**Product brief: digital servo, 15 mm class**

**Who needs it, and why**
- A maker of model helicopter kits fits three servos to each swashplate, on 1,000 machines a year: 3,000 servos yearly.
- Pilots want fast, tight control. They also want to replace broken gears themselves instead of buying a new servo.

**Performance at 7.4 V**
- Stall torque 0.88 N m; working torque 0.25 N m (enough for 1.6 kg on a 15 mm arm)
- 600°/s without load
- Travel 60° each way from centre
- Play at the output no more than 1°

**Duty and environment**
- Ten-minute flights of constant small corrections, with an occasional jammed linkage
- Engine and rotor vibration, dust and cut grass, 0 to 40 °C, dry weather only

**Size and mass**
- 30 g with lead and plug
- At most 21 mm below the frame's top face and 16 mm above it

**What it must fit**
- Frame opening 34.5 x 15.5 mm
- Frame screws on 43 x 7.5 mm: one pair 5.75 mm beyond the opening at the output end, the other 2.75 mm beyond it at the far end
- Rubber mounting grommets that seat in 4.6 mm holes
- Arms with the 25-tooth, 5.9 mm servo spline, held by an M3 screw
- Receiver: 6.0 to 8.4 V, command pulses of 1 to 2 ms at 3.3 or 5 V
- Three-pole servo plug, 2.54 mm pitch, positive in the middle, 3 A at most

**Service**
- Gears replaceable with a small screwdriver and no press

**Cost**
- Upper middle of the market. Precision and life may cost something; show may not.

**Maker**
- A small precision-mechanics firm with machining, gear cutting, grinding, plastic and rubber moulding, sheet work and electronics assembly. Outside suppliers do castings, powder metal, heat treatment, plating, springs, motors and bearings.

## Design

**What the brief comes down to**

600°/s is 100 rpm. Stall at 0.88 N m puts 0.88 / 0.015 = 59 N on a 15 mm arm. A jammed linkage is ordinary duty, so every tooth, pin and bearing is sized for stall. The opening leaves a body of 34 x 15 mm, and that width governs nearly everything inside.

**1. Four gear stages, folded onto three axes**

With 0.8 mm side walls the gear room is 13.4 mm wide. Our finest hob is module 0.3, so a wheel can have about 42 teeth, against a pinion of 8.

- Three stages give at most 5.25³ = 145:1. The motor chosen below would then stall at only about 0.7 N m.
- Four stages on separate axes in a row need 3 x 7.5 + 9.6 = 32.1 mm between the end axes. With the motor's and output gear's radii that is about 45 mm, too long for the body.
- Four stages on three axes fit. Gears 1 and 3 share a centre pin, and gear 2 stands above the motor. The end axes are 17.1 mm apart.

The stages are 8:42, 9:41 and 9:41 in module 0.3, and 16:32 in module 0.4. Together they give 218:1.

**2. A 12 mm motor, upright**

At 65% gear efficiency the motor must give 0.88 / (218 x 0.65) = 6.2 mN m at stall, and turn the gears at 21,800 rpm. A coreless motor of 12 x 14 mm wound for just that speed would lose some of it to drag in the gears. Ours has 9% fewer turns and runs at 24,000 rpm without load. It gives 2.82 mN m per ampere, so a stall takes 2.2 A. At 7.4 V, after 5% electrical loss, it could give 6.8 mN m. It is bonded into a 12.04 mm bore, which leaves 1.48 mm of aluminium each side, or 1.18 mm at the cooling grooves.

**3. Steel gears, at the cost of mass**

At stall the tooth forces of stages 3 and 4 are about 80 and 137 N. The stage 3 flank pressure is 190 x 2.5 x √(80 / (1.8 x 2.7) x 50/41) ≈ 2,130 MPa.

- Titanium gears would save about 3 g. Even with their lower stiffness the flanks would see some 1,500 MPa, and unalloyed titanium yields.
- Pinions 1 to 3 and wheels 2 and 3 are therefore case-hardened 16MnCr5, which bears about 1,500 MPa for life and 2,400 MPa in brief overloads.
- Stage 1 sees about 850 MPa at stall and 450 MPa at working torque. Tempered 42CrMo4 bears about 1,100 and 700 MPa, so it is enough and needs no hardening.
- Pinions are shifted by +0.5 module, because 8 or 9 teeth would otherwise be deeply undercut. Wheels are shifted by -0.5, which keeps the centres standard.

The teeth of pinions 1 to 3 are turned down to stubs at one end and pressed into their wheels. In wheels 1 and 2 the stubs bite into a soft hub. Wheel 3 is hard throughout and holds by friction. I estimate slip above 1.3 N m against a load of 0.49 N m, still to be tested.

**4. Getting gear 2 over the motor**

Gear 2 needs a bearing below it, exactly where the motor pinion stands. A 5.2 mm bridge boss rises over that pinion and carries a bronze bush. Wheel 2 is a bell that drops over the boss with 0.2 mm of room all round. A window in the boss lets wheel 1 reach the motor pinion.

Gears 1 and 3 turn on one pin of hardened 100Cr6, 1.44 mm thick below and 1.99 mm above. At stall its lower seat takes about 74 N. At the end of the thin part, 3.1 mm above the seat's edge, that gives 74 x 3.1 / 0.293 ≈ 780 MPa, before the rise at the step; the hardened steel yields at roughly 1,700 MPa. An R1 blend keeps that rise small.

**5. An output that carries the arm's side load**

The output runs in two ball bearings with centres 5.8 mm apart. With the arm's force 5 mm above the upper one, and 146 N from the teeth shared as 18 and 128 N, at stall:

- upper, 6 x 10 x 2.5: 59 x 10.8 / 5.8 + 18 ≈ 130 N, rated 218 N at rest
- lower, 4 x 9 x 2.5: 128 + 59 x 5 / 5.8 ≈ 180 N, rated 227 N

The lower bearing sits inside the gear on a pedestal, which saves height. The spline is finer than our hobs and cutters, so the output gear is a metal injection moulded blank in stainless steel 420. Its seats and gear teeth are cut afterwards.

A dog on the gear meets two lugs in the cover, 90° each way, before the 220° sensor runs out of track. The contact is about 0.46 x 1.9 mm. At stall that is 166 N / 0.87 mm² ≈ 190 MPa.

**6. An aluminium case in three layers**

A case in glass-filled nylon would be lighter, but 190 MPa would crush its stop lugs. Aluminium 6061-T6 yields at about 275 MPa, so it takes a stall. It also holds the bearing seats and spreads the motor's heat. The layers are a gear cover, a middle case and a bottom plate, so gears and electronics open separately. Spigots locate the seams.

The tabs are 2 mm thick, with 4.6 mm holes open to the tab's end through a 2.8 mm throat.

**7. Sensing and electronics**

A magnetic sensor would not wear, but its chip would need a second small board under the output. A 5 kΩ potentiometer bolts directly under the deck. Its split tab springs into a slot in the output gear, so no play is added.

The 0.8 mm board lies on ledges beside the motor. A 2 mm silicone pad, squeezed to 1.7 mm, clamps it and carries heat from the four bridge transistors to the bottom plate. The controller holds a stall to 2.2 A, and a current limit opens the bridge above 2.5 A. After 0.6 s of stall the current drops to 0.65 A, which cuts the motor's heat from about 14 W to 1.2 W and still holds about 0.26 N m.

**8. Wires**

No wire crosses a moving joint. Three wires of 1.2 mm leave through a silicone grommet trapped between middle case and bottom plate. Two short wires feed the motor. The three sensor wires are 23 mm long and lie folded, so the board can be soldered outside the case.

**Making it, at 3,000 a year**

- Case layers: milled from bar or strip and anodised. This volume doesn't call for casting tools, and the seats would need machining anyway.
- Wheels and pinions: turned and hobbed; the hardened ones are ground at their fits, except pinion 1's bore, which is too small.
- Output gear: moulded, turned, hobbed, hardened and ground.
- Centre pin: turned, hardened and ground with one formed wheel, so both diameters are true to each other.
- Bushes: turned and reamed phosphor bronze.
- Control board: four layers of FR4, with its parts placed and reflowed.
- Grommet: moulded silicone. Pad and label: die-cut.
- Bought: motor, potentiometer, bearings, M1.6 screws, PTFE shim, transistors, lead and plug.

**Assembly and service**

1. Press pinions 1 to 3 into their wheels, the motor pinion onto the motor's shaft, and bushes and bearings into their seats.
2. Bond the motor in from below and screw in the potentiometer.
3. Slide gear 1 in from the side and push the pin through it.
4. Add gear 2, the shim, the output gear and gear 3, grease them, and close the cover with four screws.
5. Solder the board, lay it in with the grommet, load and calibrate the firmware, then fit pad, plate and label.

For service, four screws free the cover. Bearing rings slide off their shafts, and gears and pin come out by hand.

**Check against the brief**

- Stall torque 0.88 N m: not yet shown, as 2.2 A gives just that at an assumed gear efficiency of 65%. At 7.4 V more current could make up for 60%; below that the motor must be stronger. The controller holds 2.2 A up to 8.4 V. A short peak at the 2.5 A limit gives 1.0 N m; the lower bearing then sees about 205 N, still within its rating, and stage 3 about 2,270 MPa. Both come within a tenth of their limits, so an efficiency above about 70% calls for a lower current limit. The efficiency, tooth life and wheel 3's press joint are to be tested.
- Working torque 0.25 N m: available; heating over ten minutes at 40 °C is to be tested.
- 600°/s: open until the drag is known. Without drag the output turns at 24,000 / 218 = 110 rpm, or 660°/s. At the 21,800 rpm that 600°/s needs, the motor has 6.8 x (1 - 21,800 / 24,000) = 0.6 mN m left to overcome drag in the gears, a tenth of what it gives in a stall. The drag itself is to be tested; if it takes more, the motor needs a faster winding.
- Travel 60° each way: met; stops at 90°.
- Play 1°: estimated at 0.7°, to be tested.
- Mass 30 g: **missed**, about 34 g before the lead's wires and 35 g with them (3 x 0.11 m at about 2.4 g/m). The aluminium case and the steel gears are the main reasons. Nylon stop lugs would crush and titanium gears would yield, so we ask the buyer: may each helicopter carry 3 x 5 = 15 g more?
- Height: met, 18.4 mm below the tabs' underside including screw heads, and 13.8 mm above it. Rubber flanges of up to 2.2 mm between tabs and frame still fit.
- Frame opening, screws and mounting grommets: met, with 0.25 mm round the body and 4.6 mm holes on 43 x 7.5 mm. The lead's rubber boot stands 4 mm out and must bend as the servo goes in.
- Spline, M3 screw, supply and plug: met, with 25 teeth on 5.9 mm, transistors for at least 20 V and the positive wire in the middle; current is limited to 2.5 A of the plug's 3 A.
- Command pulses: the input takes 3.3 and 5 V; the response depends on the firmware and is to be tested.
- Gear replacement: met for the output gear and the three compound gears, which we sell as spares with their pressed parts fitted. Missed for the motor pinion, which stays on the bonded motor. Even an unbonded motor would need a soldering iron, so we ask the buyer: may this one gear, the most lightly loaded, be exempt?
- Vibration, dust and running at 0 °C: to be tested. The seams have no gaskets and the output shaft has no seal; if dust gets in, they need them.
- Cost: not costed; this must be done before release.

Other weak spots: the bonded motor is not an owner's repair, the potentiometer track wears, and a fast run into the stops loads the small lugs harder than a stall does. The track's life is to be tested and the impact worked out; if it crushes the lugs, they must overlap the dog further.

**Still too heavy and one gear short**

Release waits for the tests and sums still open above and for the buyer's answers on mass and motor pinion, since a no to either changes the design. A no on mass means finding 5 g in the case and gears. A no on the pinion means a motor held by screws and joined by a plug. The model that follows has neither.

design.py (build123d, millimetres) builds the pieces and their assembly, and ends with product, the parts list, where each made piece names the folder of its shop programs. Its other words: bodies: what moves as one, the first standing still; joins: how the copies of a body hold; joints: a tree, each at 0 in the pose drawn; couples: gears, screws, belts and cables; cables: drawn only; order: each copy with the way it comes from, and how far; show: about six seconds of the product at work; part_of: the larger machine; yearly: how many are made in a year; spec: the ratings, loads, sizes and flows of such a product; drives: what moves each axis; tools: tool points with their payload. Part 1 of 2:

FILE: design.py
"""Coreless digital servo of the 15 mm class: milled aluminium case, four spur stages, one driven axis."""

from math import acos, cos, pi, radians, sin, sqrt, tan

from build123d import *


# Heights inside the case count from the deck, the seam between gear cover and middle case.

# Case outline
LENGTH, WIDTH = 34, 15
CROWN_R, CORNER_R = 50, 1  # the end walls are crowned
PLATE_H, MIDDLE_H, COVER_H = 1.4, 15, 11.5

# Case screws, M1.6
SCREW_D, SCREW_PITCH, SCREW_CORE, SCREW_CLEAR = 1.6, 0.35, 1.25, 1.7
HEAD_D, HEAD_H = 2.4, 1
LONG_SCREW, SHORT_SCREW = 12, 3
SCREW_X, SCREW_Y = 6.1, 15.3
TAP_DEPTH, CORE_DEPTH = 3.5, 4.05
NOTCH_X, NOTCH_Y, NOTCH_R = 4.7, 13.8, 1.6  # open corner pockets for the heads
COVER_NOTCH_H, PLATE_NOTCH_H = 1.4, 0.5
DECK_Z = HEAD_H - PLATE_NOTCH_H + PLATE_H + MIDDLE_H  # the servo rests on the heads of its bottom screws

# Gear train: module, pinion's teeth, wheel's teeth, thinning of the wheel's teeth; 218:1 in all
STAGE_1 = (0.3, 8, 42, 0.05)  # the most play, as the motor is bonded in from the other side
STAGE_2 = (0.3, 9, 41, 0.03)
STAGE_3 = (0.3, 9, 41, 0.008)
STAGE_4 = (0.4, 16, 32, 0.008)
SHIFT, ADDENDUM = 0.5, 0.9  # in modules; the shift is plus on pinions and minus on wheels
PINION_THINNING = 0.008  # with the close fits of gears 2 and 3, 0.7 degrees of play at the spline
OUTPUT_Y = 8.2
CENTRE_Y = OUTPUT_Y - STAGE_4[0] * (STAGE_4[1] + STAGE_4[2]) / 2
MOTOR_Y = CENTRE_Y - STAGE_1[0] * (STAGE_1[1] + STAGE_1[2]) / 2
PRESSURE_ANGLE = 20
TRAVEL = 60  # each way from the centre

# Lead-ins of fits, lead-ins where the wall is too thin for those, and broken edges
LEAD_IN, SMALL_LEAD_IN, EDGE = 0.3, 0.2, 0.1

# Centre pin: a push fit, trapped between deck and cover. Gear 1 runs on its thin end and gear 3 on its thick end
GEAR_1_BORE, GEAR_1_PLAY = 1.5, 0.06  # this bore is too small to grind after hardening
GEAR_BORE, PIN_PLAY = 2, 0.01  # reamed bushes and seats on ground steel
PIN_TIP_D, PIN_D = GEAR_1_BORE - GEAR_1_PLAY, GEAR_BORE - PIN_PLAY
PIN_SEAT_D, PIN_SEAT_H = PIN_TIP_D + PIN_PLAY, 2.5
CENTRE_PIN_L, PIN_TIP_L = 13, 5.4
PIN_BLEND_R = 1  # the thin end runs into the thick one without a notch, between the bores of the two gears
PIN_BLEND_L = sqrt(PIN_BLEND_R**2 - (PIN_BLEND_R - (PIN_D - PIN_TIP_D) / 2) ** 2)
SHIM_D, SHIM_T = 4, 0.2

# Compound gears: each pinion's teeth are turned down to stubs, which bite into the wheel's hole like a knurl
STUB_GRIP, HARD_STUB_GRIP = 0.04, 0.03  # in a soft hub, and in the hardened wheel 3, which holds by friction alone
WHEEL_1_HOLE, WHEEL_1_T, PINION_1_STUB, PINION_1_FACE = 2.9, 0.8, 1.1, 2
WHEEL_2_HOLE, WHEEL_2_T, PINION_2_STUB, PINION_2_FACE = 3, 1.4, 1.7, 2.1
WHEEL_3_HOLE, WHEEL_3_T, PINION_3_STUB, PINION_3_FACE = 6.5, 1.8, 1.9, 3.3
WEB_HOLES, WEB_HOLE_D, WEB_HOLE_R = 6, 2.5, 3.7  # lighten wheel 1
BUSH_SEAT_D, BUSH_GRIP, BUSH_L = 3, 0.02, PINION_3_STUB + PINION_3_FACE  # pinion 3 runs on a bush
JOURNAL_L, JOURNAL_BUSH_L, COLLAR_D, COLLAR_T = 2.2, 1.9, 4, 0.2  # pinion 2 is cut on its shaft, which runs in two bushes with collars
BELL_D, BELL_H, BELL_BORE, BELL_DEPTH = 7, 4.9, 5.6, 3.1  # wheel 2 stands over the bridge boss
BELL_HUB_D, BELL_HUB_H, BELL_RECESS_D, BELL_RECESS_H = 5.4, 1, 9.6, 0.7
MOTOR_PINION_FACE, MOTOR_PINION_Z = 1.4, -0.1

# Output gear
OUTPUT_Z, OUTPUT_FACE = 3.4, 2.9
SHOULDER_D, SHOULDER_H = 6.4, 2.4
SPLINE_D, SPLINE_ROOT_D, SPLINE_TEETH, SPLINE_ANGLE = 5.9, 5.15, 25, 82  # 25T servo spline
SPLINE_L, SPLINE_GROOVE_L, SPLINE_CHAMFER, SPLINE_TOP = 3.8, 3.2, 0.4, 15.3
ARM_THREAD, ARM_PITCH, ARM_CORE, ARM_SINK = 3, 0.5, 2.5, 3.9  # M3 for the arm's screw
ARM_THREAD_L, ARM_CORE_L = 5.5, 6.6
RECESS_H, RELIEF_D, RELIEF_H = 2, 7.4, 0.2  # takes the lower bearing, and clears its inner ring
SLOT_W, SLOT_L, SLOT_H = 1.2, 3.2, 1.7  # takes the potentiometer's tab
DOG_R, DOG_W, DOG_H, DOG_DRAFT = 5.65, 2.2, 2.2, 0.5  # meets the lugs in the cover, 90 degrees each way

# Ball bearings: bore, outside, width
UPPER_BEARING, LOWER_BEARING = (6, 10, 2.5), (4, 9, 2.5)
LOWER_BEARING_Z = OUTPUT_Z + RECESS_H - LOWER_BEARING[2]
UPPER_BEARING_Z = OUTPUT_Z + OUTPUT_FACE + SHOULDER_H
SEAT_GRIP, SHAFT_PLAY = 0.01, 0.01  # outer rings are pressed in; inner rings slide on, so cover and gear lift off by hand
END_FLOAT = 0.1  # of the output and of each stack of gears

# Gear cover
TOP_CHAMFER = 0.6
BOSS_D, BOSS_H, BOSS_HOLE = 12.2, 0.4, 6.3
TAB_Z, TAB_T = 1.5, 2
MOUNT_D, MOUNT_X, MOUNT_THROAT, MOUNT_SINK = 4.6, 3.75, 2.8, 0.3  # open holes for rubber grommets, on 43 x 7.5
MOUNT_NEAR_Y, MOUNT_FAR_Y, TAB_OVERHANG = -20, 23, 2.7
LAND_Y, LAND_H = 17.7, 0.1  # low step at the root of each tab
ROOM_X, ROOM_Y, ROOM_BEVEL, ROOM_R = 6.7, 16, 3.4, 2.2  # the room inside all three layers
LUG_Z, THRUST_Z, CEILING_Z, ROOF_Z = 6.6, 8.6, 8.8, 10.7
LUG_GAP_D, LUG_FACE, LUG_L, LUG_R = 10.4, DOG_W / 2, 3.2, 1.1  # the hard stops
ROOF_BEVEL = 4.4  # keeps a wall to the pockets of the screw heads
SPINE_W, SPINE_ROOT_Y, SPINE_R = 4.6, 1.8, 2.1  # rib that holds the centre pin and the upper bush of gear 2
THRUST_D, REAMED_TOP, DRILLED_TOP, REAM_STOCK = 4, 10.4, 10.9, 0.2  # their seats
RING_RELIEF_D, RING_RELIEF_H = 8.4, 0.15  # clears the upper bearing's inner ring

# Middle case
GROOVES, GROOVE_W, GROOVE_PITCH, GROOVE_DEPTH = 5, 1, 2, 0.3
GROOVE_END_X, GROOVE_SIDE_Y, GROOVE_R = 4.7, 13.3, 1.5  # the grooves cut across the corners
LIP_H, LIP_W, LIP_PLAY = 1, 0.8, 0.02  # spigots of deck and bottom plate
LIP_GAP = (-8.4, 6.2)  # gear 1 slides in and out between these y
PEDESTAL_D, PEDESTAL_BORE, PEDESTAL_SEAT_H = 4.8, 2.3, 2.4
BRIDGE_D, BRIDGE_H, BRIDGE_BORE, BRIDGE_BORE_TOP = 5.2, 4.4, 3.6, 1.7
WINDOW_H, WINDOW_Y = 1.5, 0.9  # gear 1 reaches the motor pinion through it
DECK_T, MOTOR_DECK_T, PIN_DECK_T = 2, 1, 3
LEDGE_Z, LEDGE_BEVEL, LEDGE_R = -12.4, 4.1, 1.6  # the board bears on the motor's wall and on two corners
BOND_GAP, MOTOR_WALL, PIN_WALL = 0.04, 1, 3

# Bottom plate
PLATE_CHAMFER = 0.2
FLOOR_T, MOTOR_CLEAR_D = 0.7, 12.4
RIM_MOTOR_GAP = (MOTOR_Y - 2.5, MOTOR_Y + 2.5)
RIM_GAP, FLANGE_POCKET_R = 7, 0.6  # room for the inner flange of the grommet
PAD_PLAY, PAD_WALL = 0.1, 0.8  # the thermal pad lies in a pocket of its own

# Coreless motor
MOTOR_D, MOTOR_L, MOTOR_NOSE_D, MOTOR_NOSE_H = 12, 14, 3, 0.8
MOTOR_SHAFT_D, MOTOR_KNURL_D = 1, 1.08  # the crests of the knurl bite into the pinion's drilled hole; it is drawn plain
MOTOR_WALL_T, MAGNET_D, MAGNET_L, CUP_D, CUP_T, AIR_GAP = 0.7, 9, 10.6, 10.2, 0.4, 0.3
MOTOR_PLAY, BRUSH_H = 0.03, 0.9
MOTOR_LUG_X, MOTOR_LUG_Y, MOTOR_LUG_Z, MOTOR_LUG_L = 5.1, 3.9, -13.5, 1.4  # the lugs leave the brush cap sideways

# Potentiometer
POT_D, POT_H, POT_FLANGE_T, POT_EAR_D, POT_EAR_Y = 9, 4.5, 1, 2.8, 5.8
POT_BUSH_D, POT_BUSH_H, POT_BUSH_CLEAR, POT_SHAFT_D = 4, 1.2, 0.2, 2
POT_TAB_T, POT_SLIT_W, POT_SLIT_L = 1.23, 0.3, 3  # the split tab springs in the slot of the output gear, without play
POT_LUG_X, POT_LUG_PITCH, POT_LUG_H = 3.3, 1.8, 1.4
FOLD_X, FOLD_R = -3.9, 1.8  # its wires are 23 mm long and lie folded, so the board is soldered outside the case

# Control board, about the output axis
BOARD_T, BOARD_PLAY, BOARD_FRONT_Y, BOARD_BACK_Y = 0.8, 0.1, -12.6, 6.7
BOARD_Z = LEDGE_Z - BOARD_T
LEAD_PAD_Y, MOTOR_PAD_X, MOTOR_PAD_Y, POT_PAD_X = 5, 5.1, -8.9, 4.9
FET_X, FET_Y, FET_ROWS = 2.6, -5.6, 3.5
FET_W, FET_H = 2, 0.8  # SON 2 x 2
PAD_W, PAD_L, PAD_T, PAD_R = 8.4, 7, 2, 1.5  # squeezed to 1.7, it clamps the board on its ledges

# Lead, grommet and plug
WIRE_D, WIRE_PITCH = 1.2, 1.27
NECK_W, NECK_H, NECK_L, NECK_R = 5, 2.3, 1.1, 0.3
NECK_SQUEEZE = 0.2  # between notch and bottom plate: this seals the notch and grips the lead
OUTLET_W, OUTLET_H = NECK_W - NECK_SQUEEZE, NECK_H - NECK_SQUEEZE
FLANGE_W, FLANGE_H, FLANGE_T, FLANGE_R = 6.2, 3, 0.8, 0.6
BOOT_W, BOOT_H, BOOT_L = 5.6, 2.9, 3.2
LEAD_Z = -MIDDLE_H + OUTLET_H / 2
PLUG_L, PLUG_W, PLUG_T, PLUG_PITCH, PLUG_KEY = 14, 7.9, 2.6, 2.54, 0.6  # JR servo plug

# Label
LABEL_W, LABEL_L, LABEL_T, LABEL_R, LABEL_Y = 11.3, 7.2, 0.2, 0.5, -7.2

UP = (Align.CENTER, Align.CENTER, Align.MIN)
DOWN = (Align.CENTER, Align.CENTER, Align.MAX)
CORNERS = [(sx * SCREW_X, sy * SCREW_Y) for sy in (-1, 1) for sx in (-1, 1)]
MOUNTS = [(sx * MOUNT_X, y) for y in (MOUNT_NEAR_Y, MOUNT_FAR_Y) for sx in (-1, 1)]
POT_SCREWS = [(0, OUTPUT_Y + s * POT_EAR_Y) for s in (-1, 1)]
GROOVE_LEVELS = [-MIDDLE_H / 2 - GROOVE_W / 2 + (k - (GROOVES - 1) / 2) * GROOVE_PITCH for k in range(GROOVES)]

HIGH_SWITCH_Y, LOW_SWITCH_Y = FET_Y + FET_ROWS / 2, FET_Y - FET_ROWS / 2
WHEEL_1_Z = PINION_1_STUB - WHEEL_1_T
SHIM_Z = PINION_1_STUB + PINION_1_FACE + END_FLOAT / 2
WHEEL_2_Z = BRIDGE_H + COLLAR_T - BELL_DEPTH  # 0.4 above wheel 1
PINION_2_Z = WHEEL_2_Z + BELL_H - PINION_2_STUB
WHEEL_3_Z = SHIM_Z + SHIM_T + PINION_3_FACE
OUTPUT_L = SPLINE_TOP - OUTPUT_Z
UPPER_SHAFT_D, UPPER_SEAT_D = UPPER_BEARING[0] - SHAFT_PLAY, UPPER_BEARING[1] - SEAT_GRIP
LOWER_SHAFT_D, LOWER_SEAT_D = LOWER_BEARING[0] - SHAFT_PLAY, LOWER_BEARING[1] - SEAT_GRIP


# ---------------------------------------------------------------- sketches

def crowned(near, far, width=WIDTH, crown=CROWN_R):
    """A plan with straight sides and crowned ends."""
    sag = crown - sqrt(crown**2 - (width / 2) ** 2)
    with BuildSketch() as plan:
        with BuildLine():
            ThreePointArc((-width / 2, near + sag), (0, near), (width / 2, near + sag))
            Line((width / 2, near + sag), (width / 2, far - sag))
            ThreePointArc((width / 2, far - sag), (0, far), (-width / 2, far - sag))
            Line((-width / 2, far - sag), (-width / 2, near + sag))
        make_face()
    return plan.sketch


def case_plan(near=-LENGTH / 2, far=LENGTH / 2):
    with BuildSketch() as plan:
        add(crowned(near, far))
        fillet(plan.vertices(), CORNER_R)
    return plan.sketch


def tab_plan():
    with BuildSketch() as plan:
        add(case_plan(MOUNT_NEAR_Y - TAB_OVERHANG, MOUNT_FAR_Y + TAB_OVERHANG))
        with Locations(*MOUNTS):
            Circle(MOUNT_D / 2, mode=Mode.SUBTRACT)
        with Locations(*[(x, y + (TAB_OVERHANG if y > 0 else -TAB_OVERHANG)) for x, y in MOUNTS]):
            Rectangle(MOUNT_THROAT, 2 * TAB_OVERHANG, mode=Mode.SUBTRACT)
    return plan.sketch


def notch_plan():
    """The four open pockets for the screw heads."""
    size = 4 * NOTCH_R
    with BuildSketch() as plan:
        with GridLocations(2 * NOTCH_X + size, 2 * NOTCH_Y + size, 2, 2):
            RectangleRounded(size, size, NOTCH_R)
    return plan.sketch


def room_plan(inset=0, bevel=ROOM_BEVEL):
    """The room inside the case, bevelled round the screws."""
    with BuildSketch() as plan:
        Rectangle(2 * (ROOM_X - inset), 2 * (ROOM_Y - inset))
        chamfer(plan.vertices(), bevel - inset * (2 - sqrt(2)))
        fillet(plan.vertices(), ROOM_R)
    return plan.sketch


def lug_level_plan():
    """The cover's room above the output gear, with a stop lug on each side."""
    with BuildSketch() as lugs:
        with Locations((0, OUTPUT_Y - LUG_FACE - LUG_L / 2)):
            Rectangle(WIDTH, LUG_L)
        with Locations((0, OUTPUT_Y)):
            Circle(LUG_GAP_D / 2, mode=Mode.SUBTRACT)
        Rectangle(LUG_GAP_D - LUG_R, LENGTH, mode=Mode.SUBTRACT)
    with BuildSketch() as plan:
        add(room_plan())
        add(lugs.sketch, mode=Mode.SUBTRACT)
        fillet([v for v in plan.vertices() if abs(v.X) > ROOM_X - EDGE and 0 < v.Y < OUTPUT_Y], LUG_R)
    return plan.sketch


def roof_plan():
    """The cover's deepest pocket, round the rib that holds pin and bush."""
    with BuildSketch() as plan:
        add(room_plan(bevel=ROOF_BEVEL))
        with Locations((0, SPINE_ROOT_Y + LENGTH / 2)):
            Rectangle(WIDTH, LENGTH, mode=Mode.SUBTRACT)
        with Locations((0, MOTOR_Y + LENGTH / 2)):
            SlotCenterToCenter(LENGTH, SPINE_W, rotation=90, mode=Mode.SUBTRACT)
        fillet(plan.vertices().group_by(Axis.Y)[-1], SPINE_R)
    return plan.sketch


def groove_core_plan():
    """What the grooves leave of the middle case."""
    run, rise = WIDTH / 2 - GROOVE_DEPTH - GROOVE_END_X, LENGTH / 2 - 2 * GROOVE_DEPTH - GROOVE_SIDE_Y
    tip_y = LENGTH / 2 - 2 * GROOVE_DEPTH + GROOVE_END_X * rise / run
    with BuildSketch() as plan:
        add(crowned(GROOVE_DEPTH - LENGTH / 2, LENGTH / 2 - GROOVE_DEPTH, WIDTH - 2 * GROOVE_DEPTH, CROWN_R - GROOVE_DEPTH))
        Polygon((tip_y * run / rise, 0), (0, tip_y), (-tip_y * run / rise, 0), (0, -tip_y), align=None, mode=Mode.INTERSECT)
        fillet(plan.vertices(), GROOVE_R)
    return plan.sketch


def sensor_room_plan(wall=MOTOR_WALL):
    """The middle case's pocket for potentiometer and wires, up to the wall round the motor."""
    with BuildSketch() as plan:
        add(room_plan(bevel=LEDGE_BEVEL))
        with Locations((0, MOTOR_Y - LENGTH / 2)):
            Rectangle(WIDTH, LENGTH, mode=Mode.SUBTRACT)
        with Locations((0, MOTOR_Y)):
            Circle(MOTOR_D / 2 + wall, mode=Mode.SUBTRACT)
        fillet(plan.vertices().group_by(Axis.Y)[0], LEDGE_R)
    return plan.sketch


def plate_floor_plan():
    """The bottom plate's three pockets: under the motor, for the thermal pad, and under the lead."""
    with BuildSketch() as plan:
        add(room_plan(LIP_W))
        with Locations((0, OUTPUT_Y + FET_Y)):
            Rectangle(WIDTH, PAD_L + 2 * (PAD_PLAY + PAD_WALL), mode=Mode.SUBTRACT)
            fillet([v for v in plan.vertices() if abs(v.Y - OUTPUT_Y - FET_Y) < PAD_L], PAD_R + PAD_PLAY)
            RectangleRounded(PAD_W + 2 * PAD_PLAY, PAD_L + 2 * PAD_PLAY, PAD_R + PAD_PLAY)
        with Locations((0, MOTOR_Y)):
            Circle(MOTOR_CLEAR_D / 2)
    return plan.sketch


def spigot_plan(gap):
    """A locating lip, left out between two values of y."""
    with BuildSketch() as plan:
        add(room_plan(LIP_PLAY))
        add(room_plan(LIP_W), mode=Mode.SUBTRACT)
        with Locations((0, sum(gap) / 2)):
            Rectangle(WIDTH, gap[1] - gap[0], mode=Mode.SUBTRACT)
    return plan.sketch


def flange_pocket_plan():
    with BuildSketch() as plan:
        with Locations((0, ROOM_Y)):
            RectangleRounded(RIM_GAP, ROOM_R, FLANGE_POCKET_R, align=(Align.CENTER, Align.MAX))
    return plan.sketch


def tip_d(module, teeth, shift):
    return module * (teeth + 2 * (ADDENDUM + shift))


def tooth_gaps(module, teeth, shift, backlash):
    """The gaps of an involute gear that has a tooth on +X."""
    pitch_r, alpha = module * teeth / 2, radians(PRESSURE_ANGLE)
    base_r, root_r, outer_r = pitch_r * cos(alpha), pitch_r + module * (shift - 1.25), pitch_r + module * (shift + ADDENDUM + 0.03)
    half_tooth = (module * (pi / 2 + 2 * shift * tan(alpha)) - backlash) / (2 * pitch_r) + tan(alpha) - alpha

    def flank(r, side):
        roll = acos(min(base_r / r, 1))
        a = pi / teeth + side * (pi / teeth - half_tooth + tan(roll) - roll)
        return (r * cos(a), r * sin(a))

    start = max(root_r, base_r)
    radii = [start + (outer_r - start) * (k / 4) ** 1.5 for k in range(5)]
    with BuildSketch() as gap:
        with BuildLine():
            for side in (-1, 1):
                Spline(*[flank(r, side) for r in radii])
                if root_r < base_r:
                    Line(flank(root_r, side), flank(base_r, side))
            RadiusArc(flank(root_r, 1), flank(root_r, -1), root_r)
            RadiusArc(flank(outer_r, 1), flank(outer_r, -1), outer_r)
        make_face()
    with BuildSketch() as gaps:
        with PolarLocations(0, teeth):
            add(gap.sketch)
    return gaps.sketch


def half_section(points):
    """A profile of (radius, height) points, to be revolved about Z."""
    with BuildSketch(Plane.XZ) as section:
        with BuildLine():
            Polyline(*points, close=True)
        make_face()
    return section.sketch


def drill_point(d):
    return d / 2 * tan(radians(20))  # 140 degree point


def blind_thread(d, depth, core, core_depth):
    """A tapped hole from z = 0 downward."""
    with BuildPart() as hole:
        revolve(half_section([(0, 0), (d / 2, 0), (d / 2, -depth), (core / 2, -depth), (core / 2, -core_depth), (0, -core_depth - drill_point(core))]), Axis.Z)
    return hole.part


def reamed_seat(d, mouth):
    """A blind seat in the cover, from its mouth upward."""
    r, drilled = d / 2, (d - REAM_STOCK) / 2
    with BuildPart() as hole:
        revolve(half_section([(0, mouth), (r + LEAD_IN, mouth), (r, mouth + LEAD_IN), (r, REAMED_TOP), (drilled, REAMED_TOP), (drilled, DRILLED_TOP), (0, DRILLED_TOP)]), Axis.Z)
    return hole.part


def spigot(gap):
    with BuildPart() as lip:
        extrude(room_plan(LIP_PLAY), LIP_H)
        chamfer(lip.edges().group_by(Axis.Z)[-1], LEAD_IN)
        extrude(room_plan(LIP_W), LIP_H, mode=Mode.SUBTRACT)
        with Locations((0, sum(gap) / 2)):
            Box(WIDTH, gap[1] - gap[0], LIP_H, align=UP, mode=Mode.SUBTRACT)
    return lip.part


# ---------------------------------------------------------------- case

def make_gear_cover():
    tab_top, seat_top = TAB_Z + TAB_T, UPPER_BEARING_Z + UPPER_BEARING[2] + END_FLOAT
    pin_seat, bush_seat = reamed_seat(GEAR_BORE, THRUST_Z), reamed_seat(BUSH_SEAT_D, CEILING_Z)
    with BuildPart() as cover:
        extrude(case_plan(), COVER_H)
        chamfer(cover.edges().group_by(Axis.Z)[-1], TOP_CHAMFER)
        extrude(Pos(Z=COVER_H) * notch_plan(), -COVER_NOTCH_H, mode=Mode.SUBTRACT)
        with Locations((0, OUTPUT_Y, COVER_H)):
            Cone(BOSS_D / 2, BOSS_D / 2 - BOSS_H, BOSS_H, align=UP)

        # Mounting tabs
        extrude(Pos(Z=TAB_Z) * tab_plan(), TAB_T)
        with BuildSketch(Plane.XY.offset(tab_top)):
            add(tab_plan())
            Rectangle(2 * WIDTH, 2 * LAND_Y, mode=Mode.INTERSECT)
        extrude(amount=LAND_H)
        with Locations(*[(x, y, tab_top + LAND_H) for x, y in MOUNTS]):
            Cone(MOUNT_D / 2, MOUNT_D / 2 + MOUNT_SINK, MOUNT_SINK, align=DOWN, mode=Mode.SUBTRACT)

        # Gear room
        extrude(room_plan(), LUG_Z, mode=Mode.SUBTRACT)
        chamfer(cover.faces().sort_by(Axis.Z)[0].inner_wires()[0].edges(), LEAD_IN)
        extrude(lug_level_plan(), CEILING_Z, mode=Mode.SUBTRACT)
        extrude(roof_plan(), ROOF_Z, mode=Mode.SUBTRACT)
        with Locations((0, CENTRE_Y, THRUST_Z)):
            Cylinder(THRUST_D / 2, CEILING_Z - THRUST_Z, align=UP)
        with Locations((0, CENTRE_Y)):
            add(pin_seat, mode=Mode.SUBTRACT)
        with Locations((0, MOTOR_Y)):
            add(bush_seat, mode=Mode.SUBTRACT)

        # Seat of the upper bearing
        with Locations((0, OUTPUT_Y, CEILING_Z)):
            Cylinder(UPPER_SEAT_D / 2, seat_top - CEILING_Z, align=UP, mode=Mode.SUBTRACT)
            Cone(LUG_GAP_D / 2, LUG_GAP_D / 2 - LEAD_IN, LEAD_IN, align=UP, mode=Mode.SUBTRACT)
            Cylinder(RING_RELIEF_D / 2, seat_top + RING_RELIEF_H - CEILING_Z, align=UP, mode=Mode.SUBTRACT)
            Cylinder(BOSS_HOLE / 2, COVER_H, align=UP, mode=Mode.SUBTRACT)

        with Locations(*CORNERS):
            Cylinder(SCREW_CLEAR / 2, COVER_H, align=UP, mode=Mode.SUBTRACT)
    return cover.part


def make_middle_case():
    thread, lip = blind_thread(SCREW_D, TAP_DEPTH, SCREW_CORE, CORE_DEPTH), spigot(LIP_GAP)
    with BuildPart() as case:
        extrude(case_plan(), -MIDDLE_H)

        # Cooling grooves
        with BuildSketch(*[Plane.XY.offset(z) for z in GROOVE_LEVELS]):
            Rectangle(2 * WIDTH, 2 * LENGTH)
            add(groove_core_plan(), mode=Mode.SUBTRACT)
        extrude(amount=GROOVE_W, mode=Mode.SUBTRACT)

        # Deck: locating lip, bridge boss, output pedestal and seat of the centre pin
        add(lip)
        with Locations((0, MOTOR_Y)):
            Cylinder(BRIDGE_D / 2, BRIDGE_H, align=UP)
            Cylinder(BUSH_SEAT_D / 2, BRIDGE_H, align=UP, mode=Mode.SUBTRACT)
        chamfer(case.edges().group_by(Axis.Z)[-1], LEAD_IN)
        with Locations((0, MOTOR_Y + WINDOW_Y + BRIDGE_D / 4)):
            Box(BRIDGE_D, BRIDGE_D / 2, WINDOW_H, align=UP, mode=Mode.SUBTRACT)
        with Locations((0, OUTPUT_Y)):
            Cylinder(PEDESTAL_D / 2, LOWER_BEARING_Z, align=UP)
            Cylinder(LOWER_SHAFT_D / 2, LOWER_BEARING_Z + PEDESTAL_SEAT_H, align=UP)
        chamfer(case.edges().group_by(Axis.Z)[-1], LEAD_IN)
        with Locations((0, CENTRE_Y)):
            Cylinder(PIN_SEAT_D / 2, PIN_SEAT_H, align=DOWN, mode=Mode.SUBTRACT)
            Cone(PIN_SEAT_D / 2, PIN_SEAT_D / 2 + SMALL_LEAD_IN, SMALL_LEAD_IN, align=DOWN, mode=Mode.SUBTRACT)

        # Rooms for board, potentiometer and motor
        extrude(Pos(Z=LEDGE_Z) * room_plan(), -MIDDLE_H, mode=Mode.SUBTRACT)
        chamfer(case.faces().sort_by(Axis.Z)[0].inner_wires()[0].edges(), LEAD_IN)
        extrude(Pos(Z=-PIN_DECK_T) * sensor_room_plan(), LEDGE_Z + PIN_DECK_T, mode=Mode.SUBTRACT)
        extrude(Pos(Z=-DECK_T) * sensor_room_plan(PIN_WALL), DECK_T - PIN_DECK_T, mode=Mode.SUBTRACT)
        with Locations((0, MOTOR_Y, -MIDDLE_H)):
            Cylinder((MOTOR_D + BOND_GAP) / 2, MIDDLE_H - MOTOR_DECK_T, align=UP, mode=Mode.SUBTRACT)
            Cylinder(BRIDGE_BORE / 2, MIDDLE_H + BRIDGE_BORE_TOP, align=UP, mode=Mode.SUBTRACT)
        with Locations((0, MOTOR_Y, LEDGE_Z)):
            Cone((MOTOR_D + BOND_GAP) / 2 + LEAD_IN, (MOTOR_D + BOND_GAP) / 2, LEAD_IN, align=UP, mode=Mode.SUBTRACT)
        with Locations((0, OUTPUT_Y, -DECK_T)):
            Cylinder(POT_BUSH_D / 2, POT_BUSH_H + POT_BUSH_CLEAR, align=UP, mode=Mode.SUBTRACT)
            Cone(POT_BUSH_D / 2 + LEAD_IN, POT_BUSH_D / 2, LEAD_IN, align=UP, mode=Mode.SUBTRACT)
            Cylinder(PEDESTAL_BORE / 2, MIDDLE_H, align=UP, mode=Mode.SUBTRACT)
        with Locations((0, LENGTH / 2, LEAD_Z)):
            Box(OUTLET_W, 4 * NECK_L, OUTLET_H, mode=Mode.SUBTRACT)

        # M1.6 threads
        with Locations(*POT_SCREWS):
            Cylinder(SCREW_D / 2, DECK_T, align=DOWN, mode=Mode.SUBTRACT)
        with Locations(*CORNERS):
            add(thread, mode=Mode.SUBTRACT)
        with Locations(*[(x, y, -MIDDLE_H) for x, y in CORNERS]):
            add(thread, rotation=(180, 0, 0), mode=Mode.SUBTRACT)
    return case.part


def make_bottom_plate():
    rim = spigot(RIM_MOTOR_GAP)
    with BuildPart() as plate:
        extrude(case_plan(), PLATE_H)
        chamfer(plate.edges().group_by(Axis.Z)[0], PLATE_CHAMFER)
        extrude(notch_plan(), PLATE_NOTCH_H, mode=Mode.SUBTRACT)

        # Locating rim, open at the motor and the grommet
        with Locations((0, 0, PLATE_H)):
            add(rim)
        extrude(Pos(Z=FLOOR_T) * plate_floor_plan(), PLATE_H - FLOOR_T, mode=Mode.SUBTRACT)
        with Locations((0, ROOM_Y, PLATE_H)):
            Box(RIM_GAP, 4 * ROOM_R, LIP_H, align=UP, mode=Mode.SUBTRACT)
        extrude(Pos(Z=FLOOR_T) * flange_pocket_plan(), PLATE_H, mode=Mode.SUBTRACT)

        with Locations(*CORNERS):
            Cylinder(SCREW_CLEAR / 2, PLATE_H, align=UP, mode=Mode.SUBTRACT)
    return plate.part


def make_label():
    with BuildPart() as label:
        with BuildSketch():
            RectangleRounded(LABEL_W, LABEL_L, LABEL_R)
        extrude(amount=LABEL_T)
    return label.part


# ---------------------------------------------------------------- gears

def spline_groove():
    """One V groove of the spline, on +X, from the top at z = 0 down to its run-out."""
    root, depth = SPLINE_ROOT_D / 2, (SPLINE_D - SPLINE_ROOT_D) / 2 + 0.04
    half = depth * tan(radians(SPLINE_ANGLE / 2))
    with BuildPart() as groove:
        with BuildSketch():
            Polygon((root, 0), (root + depth, -half), (root + depth, half), align=None)
        extrude(amount=-SPLINE_GROOVE_L)
        with BuildSketch(Plane.XY.offset(-SPLINE_GROOVE_L)):
            Polygon((root, 0), (root + depth, -half), (root + depth, 0), align=None)
        revolve(axis=Axis((0, 0, -SPLINE_GROOVE_L), (1, 0, 0)), revolution_arc=180)
    return groove.part


def dog_plan():
    with BuildSketch() as plan:
        with Locations((SPLINE_ROOT_D / 2, 0)):
            Rectangle(DOG_R, DOG_W, align=(Align.MIN, Align.CENTER))
        Circle(DOG_R, mode=Mode.INTERSECT)
    return plan.sketch


def make_output_gear():
    module, _, teeth, backlash = STAGE_4
    tip, seat, recess = tip_d(module, teeth, -SHIFT) / 2, UPPER_SHAFT_D / 2, LOWER_SEAT_D / 2
    shoulder, spline_foot, floor = OUTPUT_FACE + SHOULDER_H, OUTPUT_L - SPLINE_L, RECESS_H + RELIEF_H
    with BuildPart() as gear:
        revolve(half_section([
            (0, floor), (RELIEF_D / 2, floor), (RELIEF_D / 2, RECESS_H), (recess, RECESS_H), (recess, LEAD_IN), (recess + LEAD_IN, 0),
            (tip - EDGE, 0), (tip, EDGE), (tip, OUTPUT_FACE),
            (SHOULDER_D / 2, OUTPUT_FACE), (SHOULDER_D / 2, shoulder), (seat, shoulder), (seat, spline_foot - LEAD_IN), (SPLINE_D / 2, spline_foot),
            (SPLINE_D / 2, OUTPUT_L - SPLINE_CHAMFER), (SPLINE_D / 2 - SPLINE_CHAMFER, OUTPUT_L), (0, OUTPUT_L)]), Axis.Z)
        with BuildSketch(Plane.XY.offset(floor)):
            SlotOverall(SLOT_L, SLOT_W)
        extrude(amount=SLOT_H, mode=Mode.SUBTRACT)
        chamfer(gear.edges(Select.LAST).group_by(Axis.Z)[0], LEAD_IN)
        extrude(tooth_gaps(module, teeth, -SHIFT, backlash), OUTPUT_FACE, mode=Mode.SUBTRACT)
        extrude(Pos(Z=OUTPUT_FACE) * dog_plan(), DOG_H, taper=DOG_DRAFT)
        with Locations((0, 0, OUTPUT_L)):
            with PolarLocations(0, SPLINE_TEETH):
                add(spline_groove(), mode=Mode.SUBTRACT)
            add(blind_thread(ARM_THREAD, ARM_THREAD_L, ARM_CORE, ARM_CORE_L), mode=Mode.SUBTRACT)
            Cone(ARM_THREAD / 2, ARM_SINK / 2, (ARM_SINK - ARM_THREAD) / 2, align=DOWN, mode=Mode.SUBTRACT)
    return gear.part


def pinion(stage, face, stub, stub_d, core):
    """A pinion that stands on its stub end; core is its section inside the teeth, from the top down."""
    module, teeth = stage[:2]
    tip, grip = tip_d(module, teeth, SHIFT) / 2, stub_d / 2
    with BuildPart() as gear:
        revolve(half_section([(grip - LEAD_IN, 0), (grip, LEAD_IN), (grip, stub), (tip, stub), (tip, stub + face - EDGE), (tip - EDGE, stub + face), *core]), Axis.Z)
        extrude(tooth_gaps(module, teeth, SHIFT, PINION_THINNING), stub + face, mode=Mode.SUBTRACT)
    return gear.part


def wheel(stage, face, hole):
    """A flat wheel; its pinion enters from the chamfered face."""
    module, _, teeth, backlash = stage
    with BuildPart() as gear:
        Cylinder(tip_d(module, teeth, -SHIFT) / 2, face, align=UP)
        Hole(hole / 2)
        chamfer(gear.edges().group_by(Axis.Z)[-1], EDGE)
        extrude(tooth_gaps(module, teeth, -SHIFT, backlash), face, mode=Mode.SUBTRACT)
    return gear.part


def make_pinion_1():
    bore, top = GEAR_1_BORE / 2, PINION_1_STUB + PINION_1_FACE
    return pinion(STAGE_2, PINION_1_FACE, PINION_1_STUB, WHEEL_1_HOLE + STUB_GRIP, [(bore + SMALL_LEAD_IN, top), (bore, top - SMALL_LEAD_IN), (bore, 0)])


def make_pinion_2():
    """Solid, with a journal at each end."""
    r, top = PIN_D / 2, PINION_2_STUB + PINION_2_FACE
    return pinion(STAGE_3, PINION_2_FACE, PINION_2_STUB, WHEEL_2_HOLE + STUB_GRIP, [
        (r, top), (r, top + JOURNAL_L - LEAD_IN), (r - LEAD_IN, top + JOURNAL_L), (0, top + JOURNAL_L),
        (0, -JOURNAL_L), (r - LEAD_IN, -JOURNAL_L), (r, LEAD_IN - JOURNAL_L), (r, 0)])


def make_pinion_3():
    bore = BUSH_SEAT_D / 2
    return pinion(STAGE_4, PINION_3_FACE, PINION_3_STUB, WHEEL_3_HOLE + HARD_STUB_GRIP, [(bore + LEAD_IN, BUSH_L), (bore, BUSH_L - LEAD_IN), (bore, 0)])


def make_bush():
    """The pin enters at its lower end; its upper end enters the pinion."""
    with BuildPart() as bush:
        Cylinder((BUSH_SEAT_D + BUSH_GRIP) / 2, BUSH_L, align=UP)
        chamfer(bush.edges().group_by(Axis.Z)[-1], LEAD_IN)
        Hole(GEAR_BORE / 2)
        Cone(GEAR_BORE / 2 + LEAD_IN, GEAR_BORE / 2, LEAD_IN, align=UP, mode=Mode.SUBTRACT)
    return bush.part


def make_journal_bush():
    """It stands on its collar, which takes the thrust of gear 2."""
    with BuildPart() as bush:
        Cylinder((BUSH_SEAT_D + BUSH_GRIP) / 2, JOURNAL_BUSH_L, align=UP)
        chamfer(bush.edges().group_by(Axis.Z)[-1], SMALL_LEAD_IN)
        Cylinder(COLLAR_D / 2, COLLAR_T, align=UP)
        Hole(GEAR_BORE / 2)
        Cone(GEAR_BORE / 2 + LEAD_IN, GEAR_BORE / 2, LEAD_IN, align=UP, mode=Mode.SUBTRACT)
    return bush.part


def make_wheel_1():
    blank = wheel(STAGE_1, WHEEL_1_T, WHEEL_1_HOLE)
    with BuildPart() as gear:
        add(blank)
        with PolarLocations(WEB_HOLE_R, WEB_HOLES):
            Hole(WEB_HOLE_D / 2)
    return gear.part


def make_wheel_2():
    module, _, teeth, backlash = STAGE_2
    tip, hole, bell, hub = tip_d(module, teeth, -SHIFT) / 2, WHEEL_2_HOLE / 2, BELL_D / 2, BELL_HUB_D / 2
    with BuildPart() as gear:
        revolve(half_section([
            (BELL_RECESS_D / 2, 0), (tip - EDGE, 0), (tip, EDGE), (tip, WHEEL_2_T - EDGE), (tip - EDGE, WHEEL_2_T), (bell, WHEEL_2_T),
            (bell, BELL_H - BELL_HUB_H), (hub, BELL_H - BELL_HUB_H), (hub, BELL_H - EDGE), (hub - EDGE, BELL_H), (hole + EDGE, BELL_H), (hole, BELL_H - EDGE),
            (hole, BELL_DEPTH), (BELL_BORE / 2, BELL_DEPTH), (BELL_BORE / 2, BELL_RECESS_H), (BELL_RECESS_D / 2, BELL_RECESS_H)]), Axis.Z)
        extrude(tooth_gaps(module, teeth, -SHIFT, backlash), WHEEL_2_T, mode=Mode.SUBTRACT)
    return gear.part


def make_wheel_3():
    return wheel(STAGE_3, WHEEL_3_T, WHEEL_3_HOLE)


def make_motor_pinion():
    module, teeth = STAGE_1[:2]
    with BuildPart() as gear:
        Cylinder(tip_d(module, teeth, SHIFT) / 2, MOTOR_PINION_FACE, align=UP)
        chamfer(gear.edges().group_by(Axis.Z)[-1], EDGE)
        Hole(MOTOR_SHAFT_D / 2)
        Cone(MOTOR_SHAFT_D / 2 + LEAD_IN, MOTOR_SHAFT_D / 2, LEAD_IN, align=UP, mode=Mode.SUBTRACT)
        extrude(tooth_gaps(module, teeth, SHIFT, PINION_THINNING), MOTOR_PINION_FACE, mode=Mode.SUBTRACT)
    return gear.part


def make_centre_pin():
    thin, thick = PIN_TIP_D / 2, PIN_D / 2
    blend_start, blend_end = (thin, PIN_TIP_L), (thick, PIN_TIP_L + PIN_BLEND_L)
    with BuildPart() as pin:
        with BuildSketch(Plane.XZ):
            with BuildLine():
                Polyline(blend_end, (thick, CENTRE_PIN_L - LEAD_IN), (thick - LEAD_IN, CENTRE_PIN_L), (0, CENTRE_PIN_L),
                         (0, 0), (thin - LEAD_IN, 0), (thin, LEAD_IN), blend_start)
                TangentArc(blend_start, blend_end, tangent=(0, 1))
            make_face()
        revolve(axis=Axis.Z)
    return pin.part


# ---------------------------------------------------------------- board, pad and grommet

def board_plan():
    with BuildSketch() as plan:
        with Locations((0, -OUTPUT_Y)):
            add(room_plan(BOARD_PLAY))
        with Locations((0, (BOARD_FRONT_Y + BOARD_BACK_Y) / 2)):
            Rectangle(WIDTH, BOARD_BACK_Y - BOARD_FRONT_Y, mode=Mode.INTERSECT)
        with Locations((0, MOTOR_Y - OUTPUT_Y)):
            Circle(MOTOR_CLEAR_D / 2, mode=Mode.SUBTRACT)
    return plan.sketch


def make_control_board():
    with BuildPart() as board:
        extrude(board_plan(), BOARD_T)
    return board.part


def make_thermal_pad():
    with BuildPart() as pad:
        with BuildSketch():
            RectangleRounded(PAD_W, PAD_L, PAD_R)
        extrude(amount=PAD_T)
    return pad.part


def make_grommet(bored=True):
    """Its axis is Z, outward from the end wall."""
    with BuildPart() as grommet:
        with BuildSketch():
            RectangleRounded(NECK_W, NECK_H, NECK_R)
        extrude(amount=-NECK_L)
        with BuildSketch(Plane.XY, Plane.XY.offset(-NECK_L - FLANGE_T)):
            RectangleRounded(FLANGE_W, FLANGE_H, FLANGE_R)
        extrude(amount=FLANGE_T)
        with BuildSketch(Plane.XY.offset(FLANGE_T)):
            SlotOverall(BOOT_W, BOOT_H)
        with BuildSketch(Plane.XY.offset(FLANGE_T + BOOT_L)):
            SlotOverall(NECK_W, NECK_H)
        loft(ruled=True)
        if bored:
            with BuildSketch():
                SlotCenterToCenter(2 * WIRE_PITCH, WIRE_D)
            extrude(amount=2 * BOOT_L, both=True, mode=Mode.SUBTRACT)
    return grommet.part


# ---------------------------------------------------------------- bought parts

def screw(length):
    with BuildPart() as recess:
        for turn in (0, 90):
            Box(HEAD_D, 0.17 * HEAD_D, HEAD_H, align=UP, rotation=(0, 0, turn))
        Box(0.3 * HEAD_D, 0.3 * HEAD_D, HEAD_H, align=UP)
        with Locations((0, 0, HEAD_H)):
            Cone(0.1 * HEAD_D, 0.36 * HEAD_D, 0.8 * HEAD_H, align=DOWN, mode=Mode.INTERSECT)
    with BuildPart() as part:
        Cylinder(HEAD_D / 2, HEAD_H, align=UP)
        fillet(part.edges().group_by(Axis.Z)[-1], 0.45 * HEAD_H)
        Cylinder(SCREW_D / 2, length, align=DOWN)
        chamfer(part.edges().group_by(Axis.Z)[0], SCREW_PITCH / 2)
        add(recess.part, mode=Mode.SUBTRACT)
    return part.part


def make_cover_screw():
    return screw(LONG_SCREW)


def make_short_screw():
    return screw(SHORT_SCREW)


def inner_ring(bore, outside, width):
    with BuildPart() as ring:
        Cylinder(bore / 2 + (outside - bore) / 8, width, align=UP)
        with Locations((0, 0, width / 2)):
            Torus((bore + outside) / 4, (outside - bore) / 6 + 0.01, mode=Mode.SUBTRACT)
        Hole(bore / 2)
        chamfer(ring.edges().filter_by(GeomType.CIRCLE).sort_by(SortBy.RADIUS)[:2], EDGE)
    return ring.part


def outer_ring(bore, outside, width):
    with BuildPart() as ring:
        Cylinder(outside / 2, width, align=UP)
        chamfer(ring.edges().filter_by(GeomType.CIRCLE), EDGE)
        Hole(outside / 2 - (outside - bore) / 8)
        with Locations((0, 0, width / 2)):
            Torus((bore + outside) / 4, (outside - bore) / 6)
    return ring.part


def make_upper_inner_ring():
    return inner_ring(*UPPER_BEARING)


def make_upper_outer_ring():
    return outer_ring(*UPPER_BEARING)


def make_lower_inner_ring():
    return inner_ring(*LOWER_BEARING)


def make_lower_outer_ring():
    return outer_ring(*LOWER_BEARING)


def make_shim():
    with BuildPart() as shim:
        Cylinder(SHIM_D / 2, SHIM_T, align=UP)
        Hole(GEAR_BORE / 2)
    return shim.part


def make_motor_stator():
    """Shell, inner magnet on its bearing tube, and brush cap; the front face is at z = 0."""
    inside = MOTOR_D / 2 - MOTOR_WALL_T
    with BuildPart() as stator:
        Cylinder(MOTOR_D / 2, MOTOR_L, align=DOWN)
        fillet(stator.edges().filter_by(GeomType.CIRCLE), AIR_GAP)
        with Locations((0, 0, -MOTOR_WALL_T)):
            Cylinder(inside, MOTOR_L - 2 * MOTOR_WALL_T, align=DOWN, mode=Mode.SUBTRACT)
        with Locations((0, 0, -MAGNET_L)):
            Cylinder(MOTOR_NOSE_D / 2, MAGNET_L + MOTOR_NOSE_H, align=UP)
            Cylinder(MAGNET_D / 2, MAGNET_L - 2 * MOTOR_WALL_T, align=UP)
            Cylinder((MOTOR_SHAFT_D + MOTOR_PLAY) / 2, MOTOR_L, align=UP, mode=Mode.SUBTRACT)
        with Locations((0, 0, MOTOR_WALL_T - MOTOR_L)):
            with GridLocations(0, MOTOR_NOSE_D + CUP_T + MOTOR_PLAY, 1, 2):
                Box(MAGNET_D, CUP_T, BRUSH_H, align=UP)  # brushes
        with Locations(*[(x, MOTOR_LUG_Y - MOTOR_LUG_L / 2, MOTOR_LUG_Z) for x in (-MOTOR_LUG_X, MOTOR_LUG_X)]):
            Box(0.9, MOTOR_LUG_L, 0.3)  # solder lugs
    return stator.part


def make_motor_rotor():
    """Shaft with a knurled end, cup winding and commutator."""
    foot, disc = MOTOR_WALL_T - MOTOR_L + EDGE, -MAGNET_L - AIR_GAP
    with BuildPart() as rotor:
        with Locations((0, 0, disc - MOTOR_WALL_T)):
            Cylinder(CUP_D / 2, MAGNET_L, align=UP)
        with Locations((0, 0, disc)):
            Cylinder(CUP_D / 2 - CUP_T, MAGNET_L, align=UP, mode=Mode.SUBTRACT)
        with Locations((0, 0, foot)):
            Cylinder(MOTOR_NOSE_D / 2, disc - foot, align=UP)
            Cylinder(MOTOR_SHAFT_D / 2, MOTOR_DECK_T + MOTOR_PINION_Z - foot, align=UP)
        with Locations((0, 0, MOTOR_DECK_T + MOTOR_PINION_Z)):
            Cylinder(MOTOR_KNURL_D / 2, MOTOR_PINION_FACE, align=UP)
        chamfer(rotor.edges().group_by(Axis.Z)[-1], EDGE)
    return rotor.part


def make_potentiometer():
    """The face that bears on the deck is at z = 0."""
    with BuildPart() as pot:
        Cylinder(POT_D / 2, POT_H, align=DOWN)
        with BuildSketch():
            SlotCenterToCenter(2 * POT_EAR_Y, POT_EAR_D, rotation=90)
            with GridLocations(0, 2 * POT_EAR_Y, 1, 2):
                Circle(SCREW_CLEAR / 2, mode=Mode.SUBTRACT)
        extrude(amount=-POT_FLANGE_T)
        Cylinder((POT_BUSH_D - BOND_GAP) / 2, POT_BUSH_H, align=UP)
        chamfer(pot.edges().group_by(Axis.Z)[-1], LEAD_IN)
        with Locations((0, 0, POT_FLANGE_T - POT_H)):
            Cylinder((POT_SHAFT_D + BOND_GAP) / 2, 2 * POT_H, align=UP, mode=Mode.SUBTRACT)
            Cylinder(POT_D / 2 - POT_FLANGE_T, POT_FLANGE_T + 2 * EDGE, align=UP, mode=Mode.SUBTRACT)
        with Locations((POT_LUG_X, 0, -POT_H)):
            with GridLocations(0, POT_LUG_PITCH, 1, 3):
                Box(0.3, 0.9, POT_LUG_H, align=DOWN)  # solder lugs
    return pot.part


def make_potentiometer_shaft():
    """With its wiper disc and the tab that the output gear turns."""
    foot, tab_foot = POT_FLANGE_T - POT_H + EDGE, DECK_T + OUTPUT_Z + RECESS_H
    with BuildPart() as shaft:
        with Locations((0, 0, foot)):
            Cylinder(POT_D / 2 - POT_FLANGE_T - 2 * EDGE, POT_FLANGE_T, align=UP)
            Cylinder(POT_SHAFT_D / 2, tab_foot + SLOT_H - foot, align=UP)
        with Locations((0, 0, tab_foot)):
            with GridLocations(0, POT_TAB_T + POT_SHAFT_D, 1, 2):
                Box(2 * POT_SHAFT_D, POT_SHAFT_D, SLOT_H, align=UP, mode=Mode.SUBTRACT)
        chamfer(shaft.edges().group_by(Axis.Z)[-1], LEAD_IN)
        with Locations((0, 0, tab_foot + SLOT_H)):
            Box(POT_SHAFT_D, POT_SLIT_W, POT_SLIT_L, align=DOWN, mode=Mode.SUBTRACT)
    return shaft.part


def mosfet():
    with BuildPart() as chip:
        Box(FET_W, FET_W, FET_H, align=UP)
    return chip.part


def make_high_switch():
    return mosfet()


def make_low_switch():
    return mosfet()


def make_plug():
    """Its wires enter at y = 0; two bevels key it."""
    with BuildPart() as plug:
        Box(PLUG_W, PLUG_L, PLUG_T, align=(Align.CENTER, Align.MIN, Align.CENTER))
        chamfer(plug.edges().filter_by(Axis.Y).group_by(Axis.Z)[0], PLUG_KEY)
        with GridLocations(PLUG_PITCH, 0, 3, 1):
            with Locations((0, PLUG_L)):
                Box(0.9, PLUG_L - 2, 0.9, mode=Mode.SUBTRACT)  # sockets for 0.64 mm square pins
            with Locations((0, PLUG_L / 3, PLUG_T / 2)):
                Box(1.5, 3, 0.8, mode=Mode.SUBTRACT)  # windows for the contacts' catches
    return plug.part


# ---------------------------------------------------------------- lead

def lead_way():
    """Points and headings of the middle wire, from the grommet to the plug: a loop on the floor."""
    x, y, heading, way = 0, LENGTH / 2 + FLANGE_T + BOOT_L, 90, []
    for length, turn in ((4.8, -36), (23, 0), *[(8, -45)] * 4, (16, 0), *[(5.5, -45)] * 4, (3, 0)):
        chord = 2 * length / radians(turn) * sin(radians(turn) / 2) if turn else length
        x, y = x + chord * cos(radians(heading + turn / 2)), y + chord * sin(radians(heading + turn / 2))
        heading += turn
        way.append((x, y, heading))
    return way


def deck(x, y, z):
    """A point given from the deck, in the product's frame."""
    return [x, y, DECK_Z + z]

def lead_wire(side, finish):
    """One wire of the lead, from its pad under the board to its socket in the plug."""
    way = lead_way()
    points = [["case", deck(side * WIRE_PITCH, y, LEAD_Z), [0, 1, 0]] for y in (OUTPUT_Y + LEAD_PAD_Y, LENGTH / 2 + FLANGE_T + BOOT_L)]
    for k, (x, y, heading) in enumerate(way):
        c, s = cos(radians(heading)), sin(radians(heading))
        spread = side * (PLUG_PITCH if k == len(way) - 1 else WIRE_PITCH)
        height = DECK_Z + LEAD_Z if k == 0 else PLUG_T / 2
        if k != len(way) - 2:
            points.append(["case", [x + spread * s, y - spread * c, height], [c, s, 0]])
    return {"d": WIRE_D, "finish": finish, "through": points}


def motor_wire(side, finish):
    return {"d": 0.8, "finish": finish, "through": [
        ["case", deck(side * MOTOR_LUG_X, MOTOR_Y + MOTOR_LUG_Y, MOTOR_LUG_Z - MOTOR_DECK_T), [0, 1, 0]],
        ["case", deck(side * MOTOR_PAD_X, OUTPUT_Y + MOTOR_PAD_Y, BOARD_Z - 0.4), [0, 1, 0.3]]]}


def sensor_wire(side, finish):
    """From its lug along the potentiometer's back, round a fold, and back over the board to its pad."""
    y, low = OUTPUT_Y + side * POT_LUG_PITCH, LEDGE_Z + FOLD_R
    return {"d": 0.6, "finish": finish, "through": [
        ["case", deck(POT_LUG_X - 0.15, y, low + 2 * FOLD_R), [-1, 0, 0]],
        ["case", deck(FOLD_X, y, low + 2 * FOLD_R), [-1, 0, 0]],
        ["case", deck(FOLD_X - FOLD_R, y, low + FOLD_R), [0, 0, -1]],
        ["case", deck(FOLD_X, y, low), [1, 0, 0]],
        ["case", deck(POT_PAD_X - FOLD_R, y, low), [1, 0, 0]],
        ["case", deck(POT_PAD_X, y, LEDGE_Z), [0, 0, -1]]]}


PLUG_X, PLUG_Y, PLUG_HEADING = lead_way()[-1]
MESH = (0, 0, 90)  # a tooth toward +y; wheels with an odd count then have a gap toward -y
WHEEL_1_MESH = (0, 0, 90 + 180 / STAGE_1[2])
PINION_3_MESH = (180, 0, 180 / STAGE_4[1] - 90)
PLATE_Z = -MIDDLE_H - PLATE_H

if __name__ == "__main__":
    cover_screw, short_screw, journal_bush = make_cover_screw(), make_short_screw(), make_journal_bush()
    high_switch, low_switch = make_high_switch(), make_low_switch()
    assembly = Compound(children=[
        Location(deck(0, 0, 0)) * make_middle_case(),  # Middle case-1
        Location(deck(0, 0, 0)) * make_gear_cover(),  # Gear cover-1
        Location(deck(0, 0, PLATE_Z)) * make_bottom_plate(),  # Bottom plate-1
        Location(deck(0, LABEL_Y, COVER_H)) * make_label(),  # Label-1
        *[Location(deck(x, y, COVER_H - COVER_NOTCH_H), (0, 0, 20)) * cover_screw for x, y in CORNERS],  # Cover screw
        *[Location(deck(x, y, PLATE_Z + PLATE_NOTCH_H), (180, 0, 0)) * short_screw for x, y in CORNERS],  # Short screw
        *[Location(deck(x, y, -DECK_T - POT_FLANGE_T), (180, 0, 0)) * short_screw for x, y in POT_SCREWS],  # Short screw
        Location(deck(0, MOTOR_Y, -MOTOR_DECK_T)) * make_motor_stator(),  # Motor stator-1
        Location(deck(0, MOTOR_Y, -MOTOR_DECK_T)) * make_motor_rotor(),  # Motor rotor-1
        Location(deck(0, MOTOR_Y, MOTOR_PINION_Z), MESH) * make_motor_pinion(),  # Motor pinion-1
        Location(deck(0, CENTRE_Y, -PIN_SEAT_H)) * make_centre_pin(),  # Centre pin-1
        Location(deck(0, CENTRE_Y, SHIM_Z)) * make_shim(),  # Shim-1
        Location(deck(0, MOTOR_Y, BRIDGE_H + COLLAR_T), (180, 0, 0)) * journal_bush,  # Journal bush-1
        Location(deck(0, MOTOR_Y, CEILING_Z - COLLAR_T)) * journal_bush,  # Journal bush-2
        Location(deck(0, CENTRE_Y, WHEEL_1_Z), WHEEL_1_MESH) * make_wheel_1(),  # Wheel 1-1
        Location(deck(0, CENTRE_Y, 0), MESH) * make_pinion_1(),  # Pinion 1-1
        Location(deck(0, MOTOR_Y, WHEEL_2_Z), MESH) * make_wheel_2(),  # Wheel 2-1
        Location(deck(0, MOTOR_Y, PINION_2_Z), MESH) * make_pinion_2(),  # Pinion 2-1
        Location(deck(0, CENTRE_Y, WHEEL_3_Z + WHEEL_3_T), (180, 0, -90)) * make_wheel_3(),  # Wheel 3-1
        Location(deck(0, CENTRE_Y, WHEEL_3_Z + PINION_3_STUB), PINION_3_MESH) * make_pinion_3(),  # Pinion 3-1
        Location(deck(0, CENTRE_Y, SHIM_Z + SHIM_T)) * make_bush(),  # Bush-1
        Location(deck(0, OUTPUT_Y, OUTPUT_Z), MESH) * make_output_gear(),  # Output gear-1
        Location(deck(0, OUTPUT_Y, UPPER_BEARING_Z)) * make_upper_inner_ring(),  # Upper bearing inner ring-1
        Location(deck(0, OUTPUT_Y, UPPER_BEARING_Z)) * make_upper_outer_ring(),  # Upper bearing outer ring-1
        Location(deck(0, OUTPUT_Y, LOWER_BEARING_Z)) * make_lower_inner_ring(),  # Lower bearing inner ring-1
        Location(deck(0, OUTPUT_Y, LOWER_BEARING_Z)) * make_lower_outer_ring(),  # Lower bearing outer ring-1
        Location(deck(0, OUTPUT_Y, -DECK_T)) * make_potentiometer(),  # Potentiometer-1
        Location(deck(0, OUTPUT_Y, -DECK_T), MESH) * make_potentiometer_shaft(),  # Potentiometer shaft-1
        Location(deck(0, OUTPUT_Y, BOARD_Z)) * make_control_board(),  # Control board-1
        *[Location(deck(x, OUTPUT_Y + HIGH_SWITCH_Y, BOARD_Z), (180, 0, 0)) * high_switch for x in (-FET_X, FET_X)],  # High switch
        *[Location(deck(x, OUTPUT_Y + LOW_SWITCH_Y, BOARD_Z), (180, 0, 0)) * low_switch for x in (-FET_X, FET_X)],  # Low switch
        Location(deck(0, OUTPUT_Y + FET_Y, PLATE_Z + FLOOR_T)) * make_thermal_pad(),  # Thermal pad-1
        Location(deck(0, LENGTH / 2, LEAD_Z), (-90, 0, 0)) * make_grommet(),  # Grommet-1
        Location((PLUG_X, PLUG_Y, PLUG_T / 2), (0, 0, PLUG_HEADING - 90)) * make_plug(),  # Plug-1
    ])

ALUMINIUM = "aluminium 6061-T6"
CASE_STEEL, GEAR_STEEL = "case-hardening steel 16MnCr5", "alloy steel 42CrMo4"  # stages 2 to 4 are hardened; stage 1 is bought quenched and tempered
OUTPUT_STEEL = "stainless steel 420"  # the spline is finer than any hob or cutter, so the blank is moulded
PIN_STEEL, BRONZE = "bearing steel 100Cr6", "phosphor bronze"
MOTOR = f"coreless DC motor 12 x 14, 7.4 V, 24000 rpm, stall 2.55 A and 7.2 mN m, shaft 1 knurled to {MOTOR_KNURL_D}"
POT = "servo potentiometer 9 mm, 5k linear, 220 degrees, shaft 2 with split tab"
UPPER, LOWER = "ball bearing MR106, 6 x 10 x 2.5", "ball bearing 684, open, 4 x 9 x 2.5"
SWITCHES = ["High switch-1", "High switch-2", "Low switch-1", "Low switch-2"]
Z = [0, 0, 1]
ABOVE, BELOW = {"from": Z, "travel": 20}, {"from": [0, 0, -1], "travel": 20}


def bought_screw(length):
    return {"bought": f"pan head screw M1.6 x {length}, head 2.4, cross recess, with locking patch", "material": "steel", "finish": "blackened steel",
            "threads": [{"male": True, "d": SCREW_D, "pitch": SCREW_PITCH, "from": [0, 0, 0], "to": [0, 0, -length]}]}


product = {
    "name": "Coreless digital servo, 15 mm class",
    "yearly": 3000,
    "part_of": "model helicopter",
    "pieces": {
        "Gear cover": {"folder": "gear_cover", "material": ALUMINIUM, "finish": "#77828e anodised aluminium"},
        "Middle case": {"folder": "middle_case", "material": ALUMINIUM, "finish": "#ee3f66 anodised aluminium"},
        "Bottom plate": {"folder": "bottom_plate", "material": ALUMINIUM, "finish": "#77828e anodised aluminium"},
        "Label": {"folder": "label", "material": "PET", "finish": "#34303f plastic"},
        "Output gear": {"folder": "output_gear", "material": OUTPUT_STEEL, "finish": "stainless steel"},
        "Wheel 1": {"folder": "wheel_1", "material": GEAR_STEEL, "finish": "steel"},
        "Wheel 2": {"folder": "wheel_2", "material": CASE_STEEL, "finish": "steel"},
        "Wheel 3": {"folder": "wheel_3", "material": CASE_STEEL, "finish": "steel"},
        "Pinion 1": {"folder": "pinion_1", "material": CASE_STEEL, "finish": "steel"},
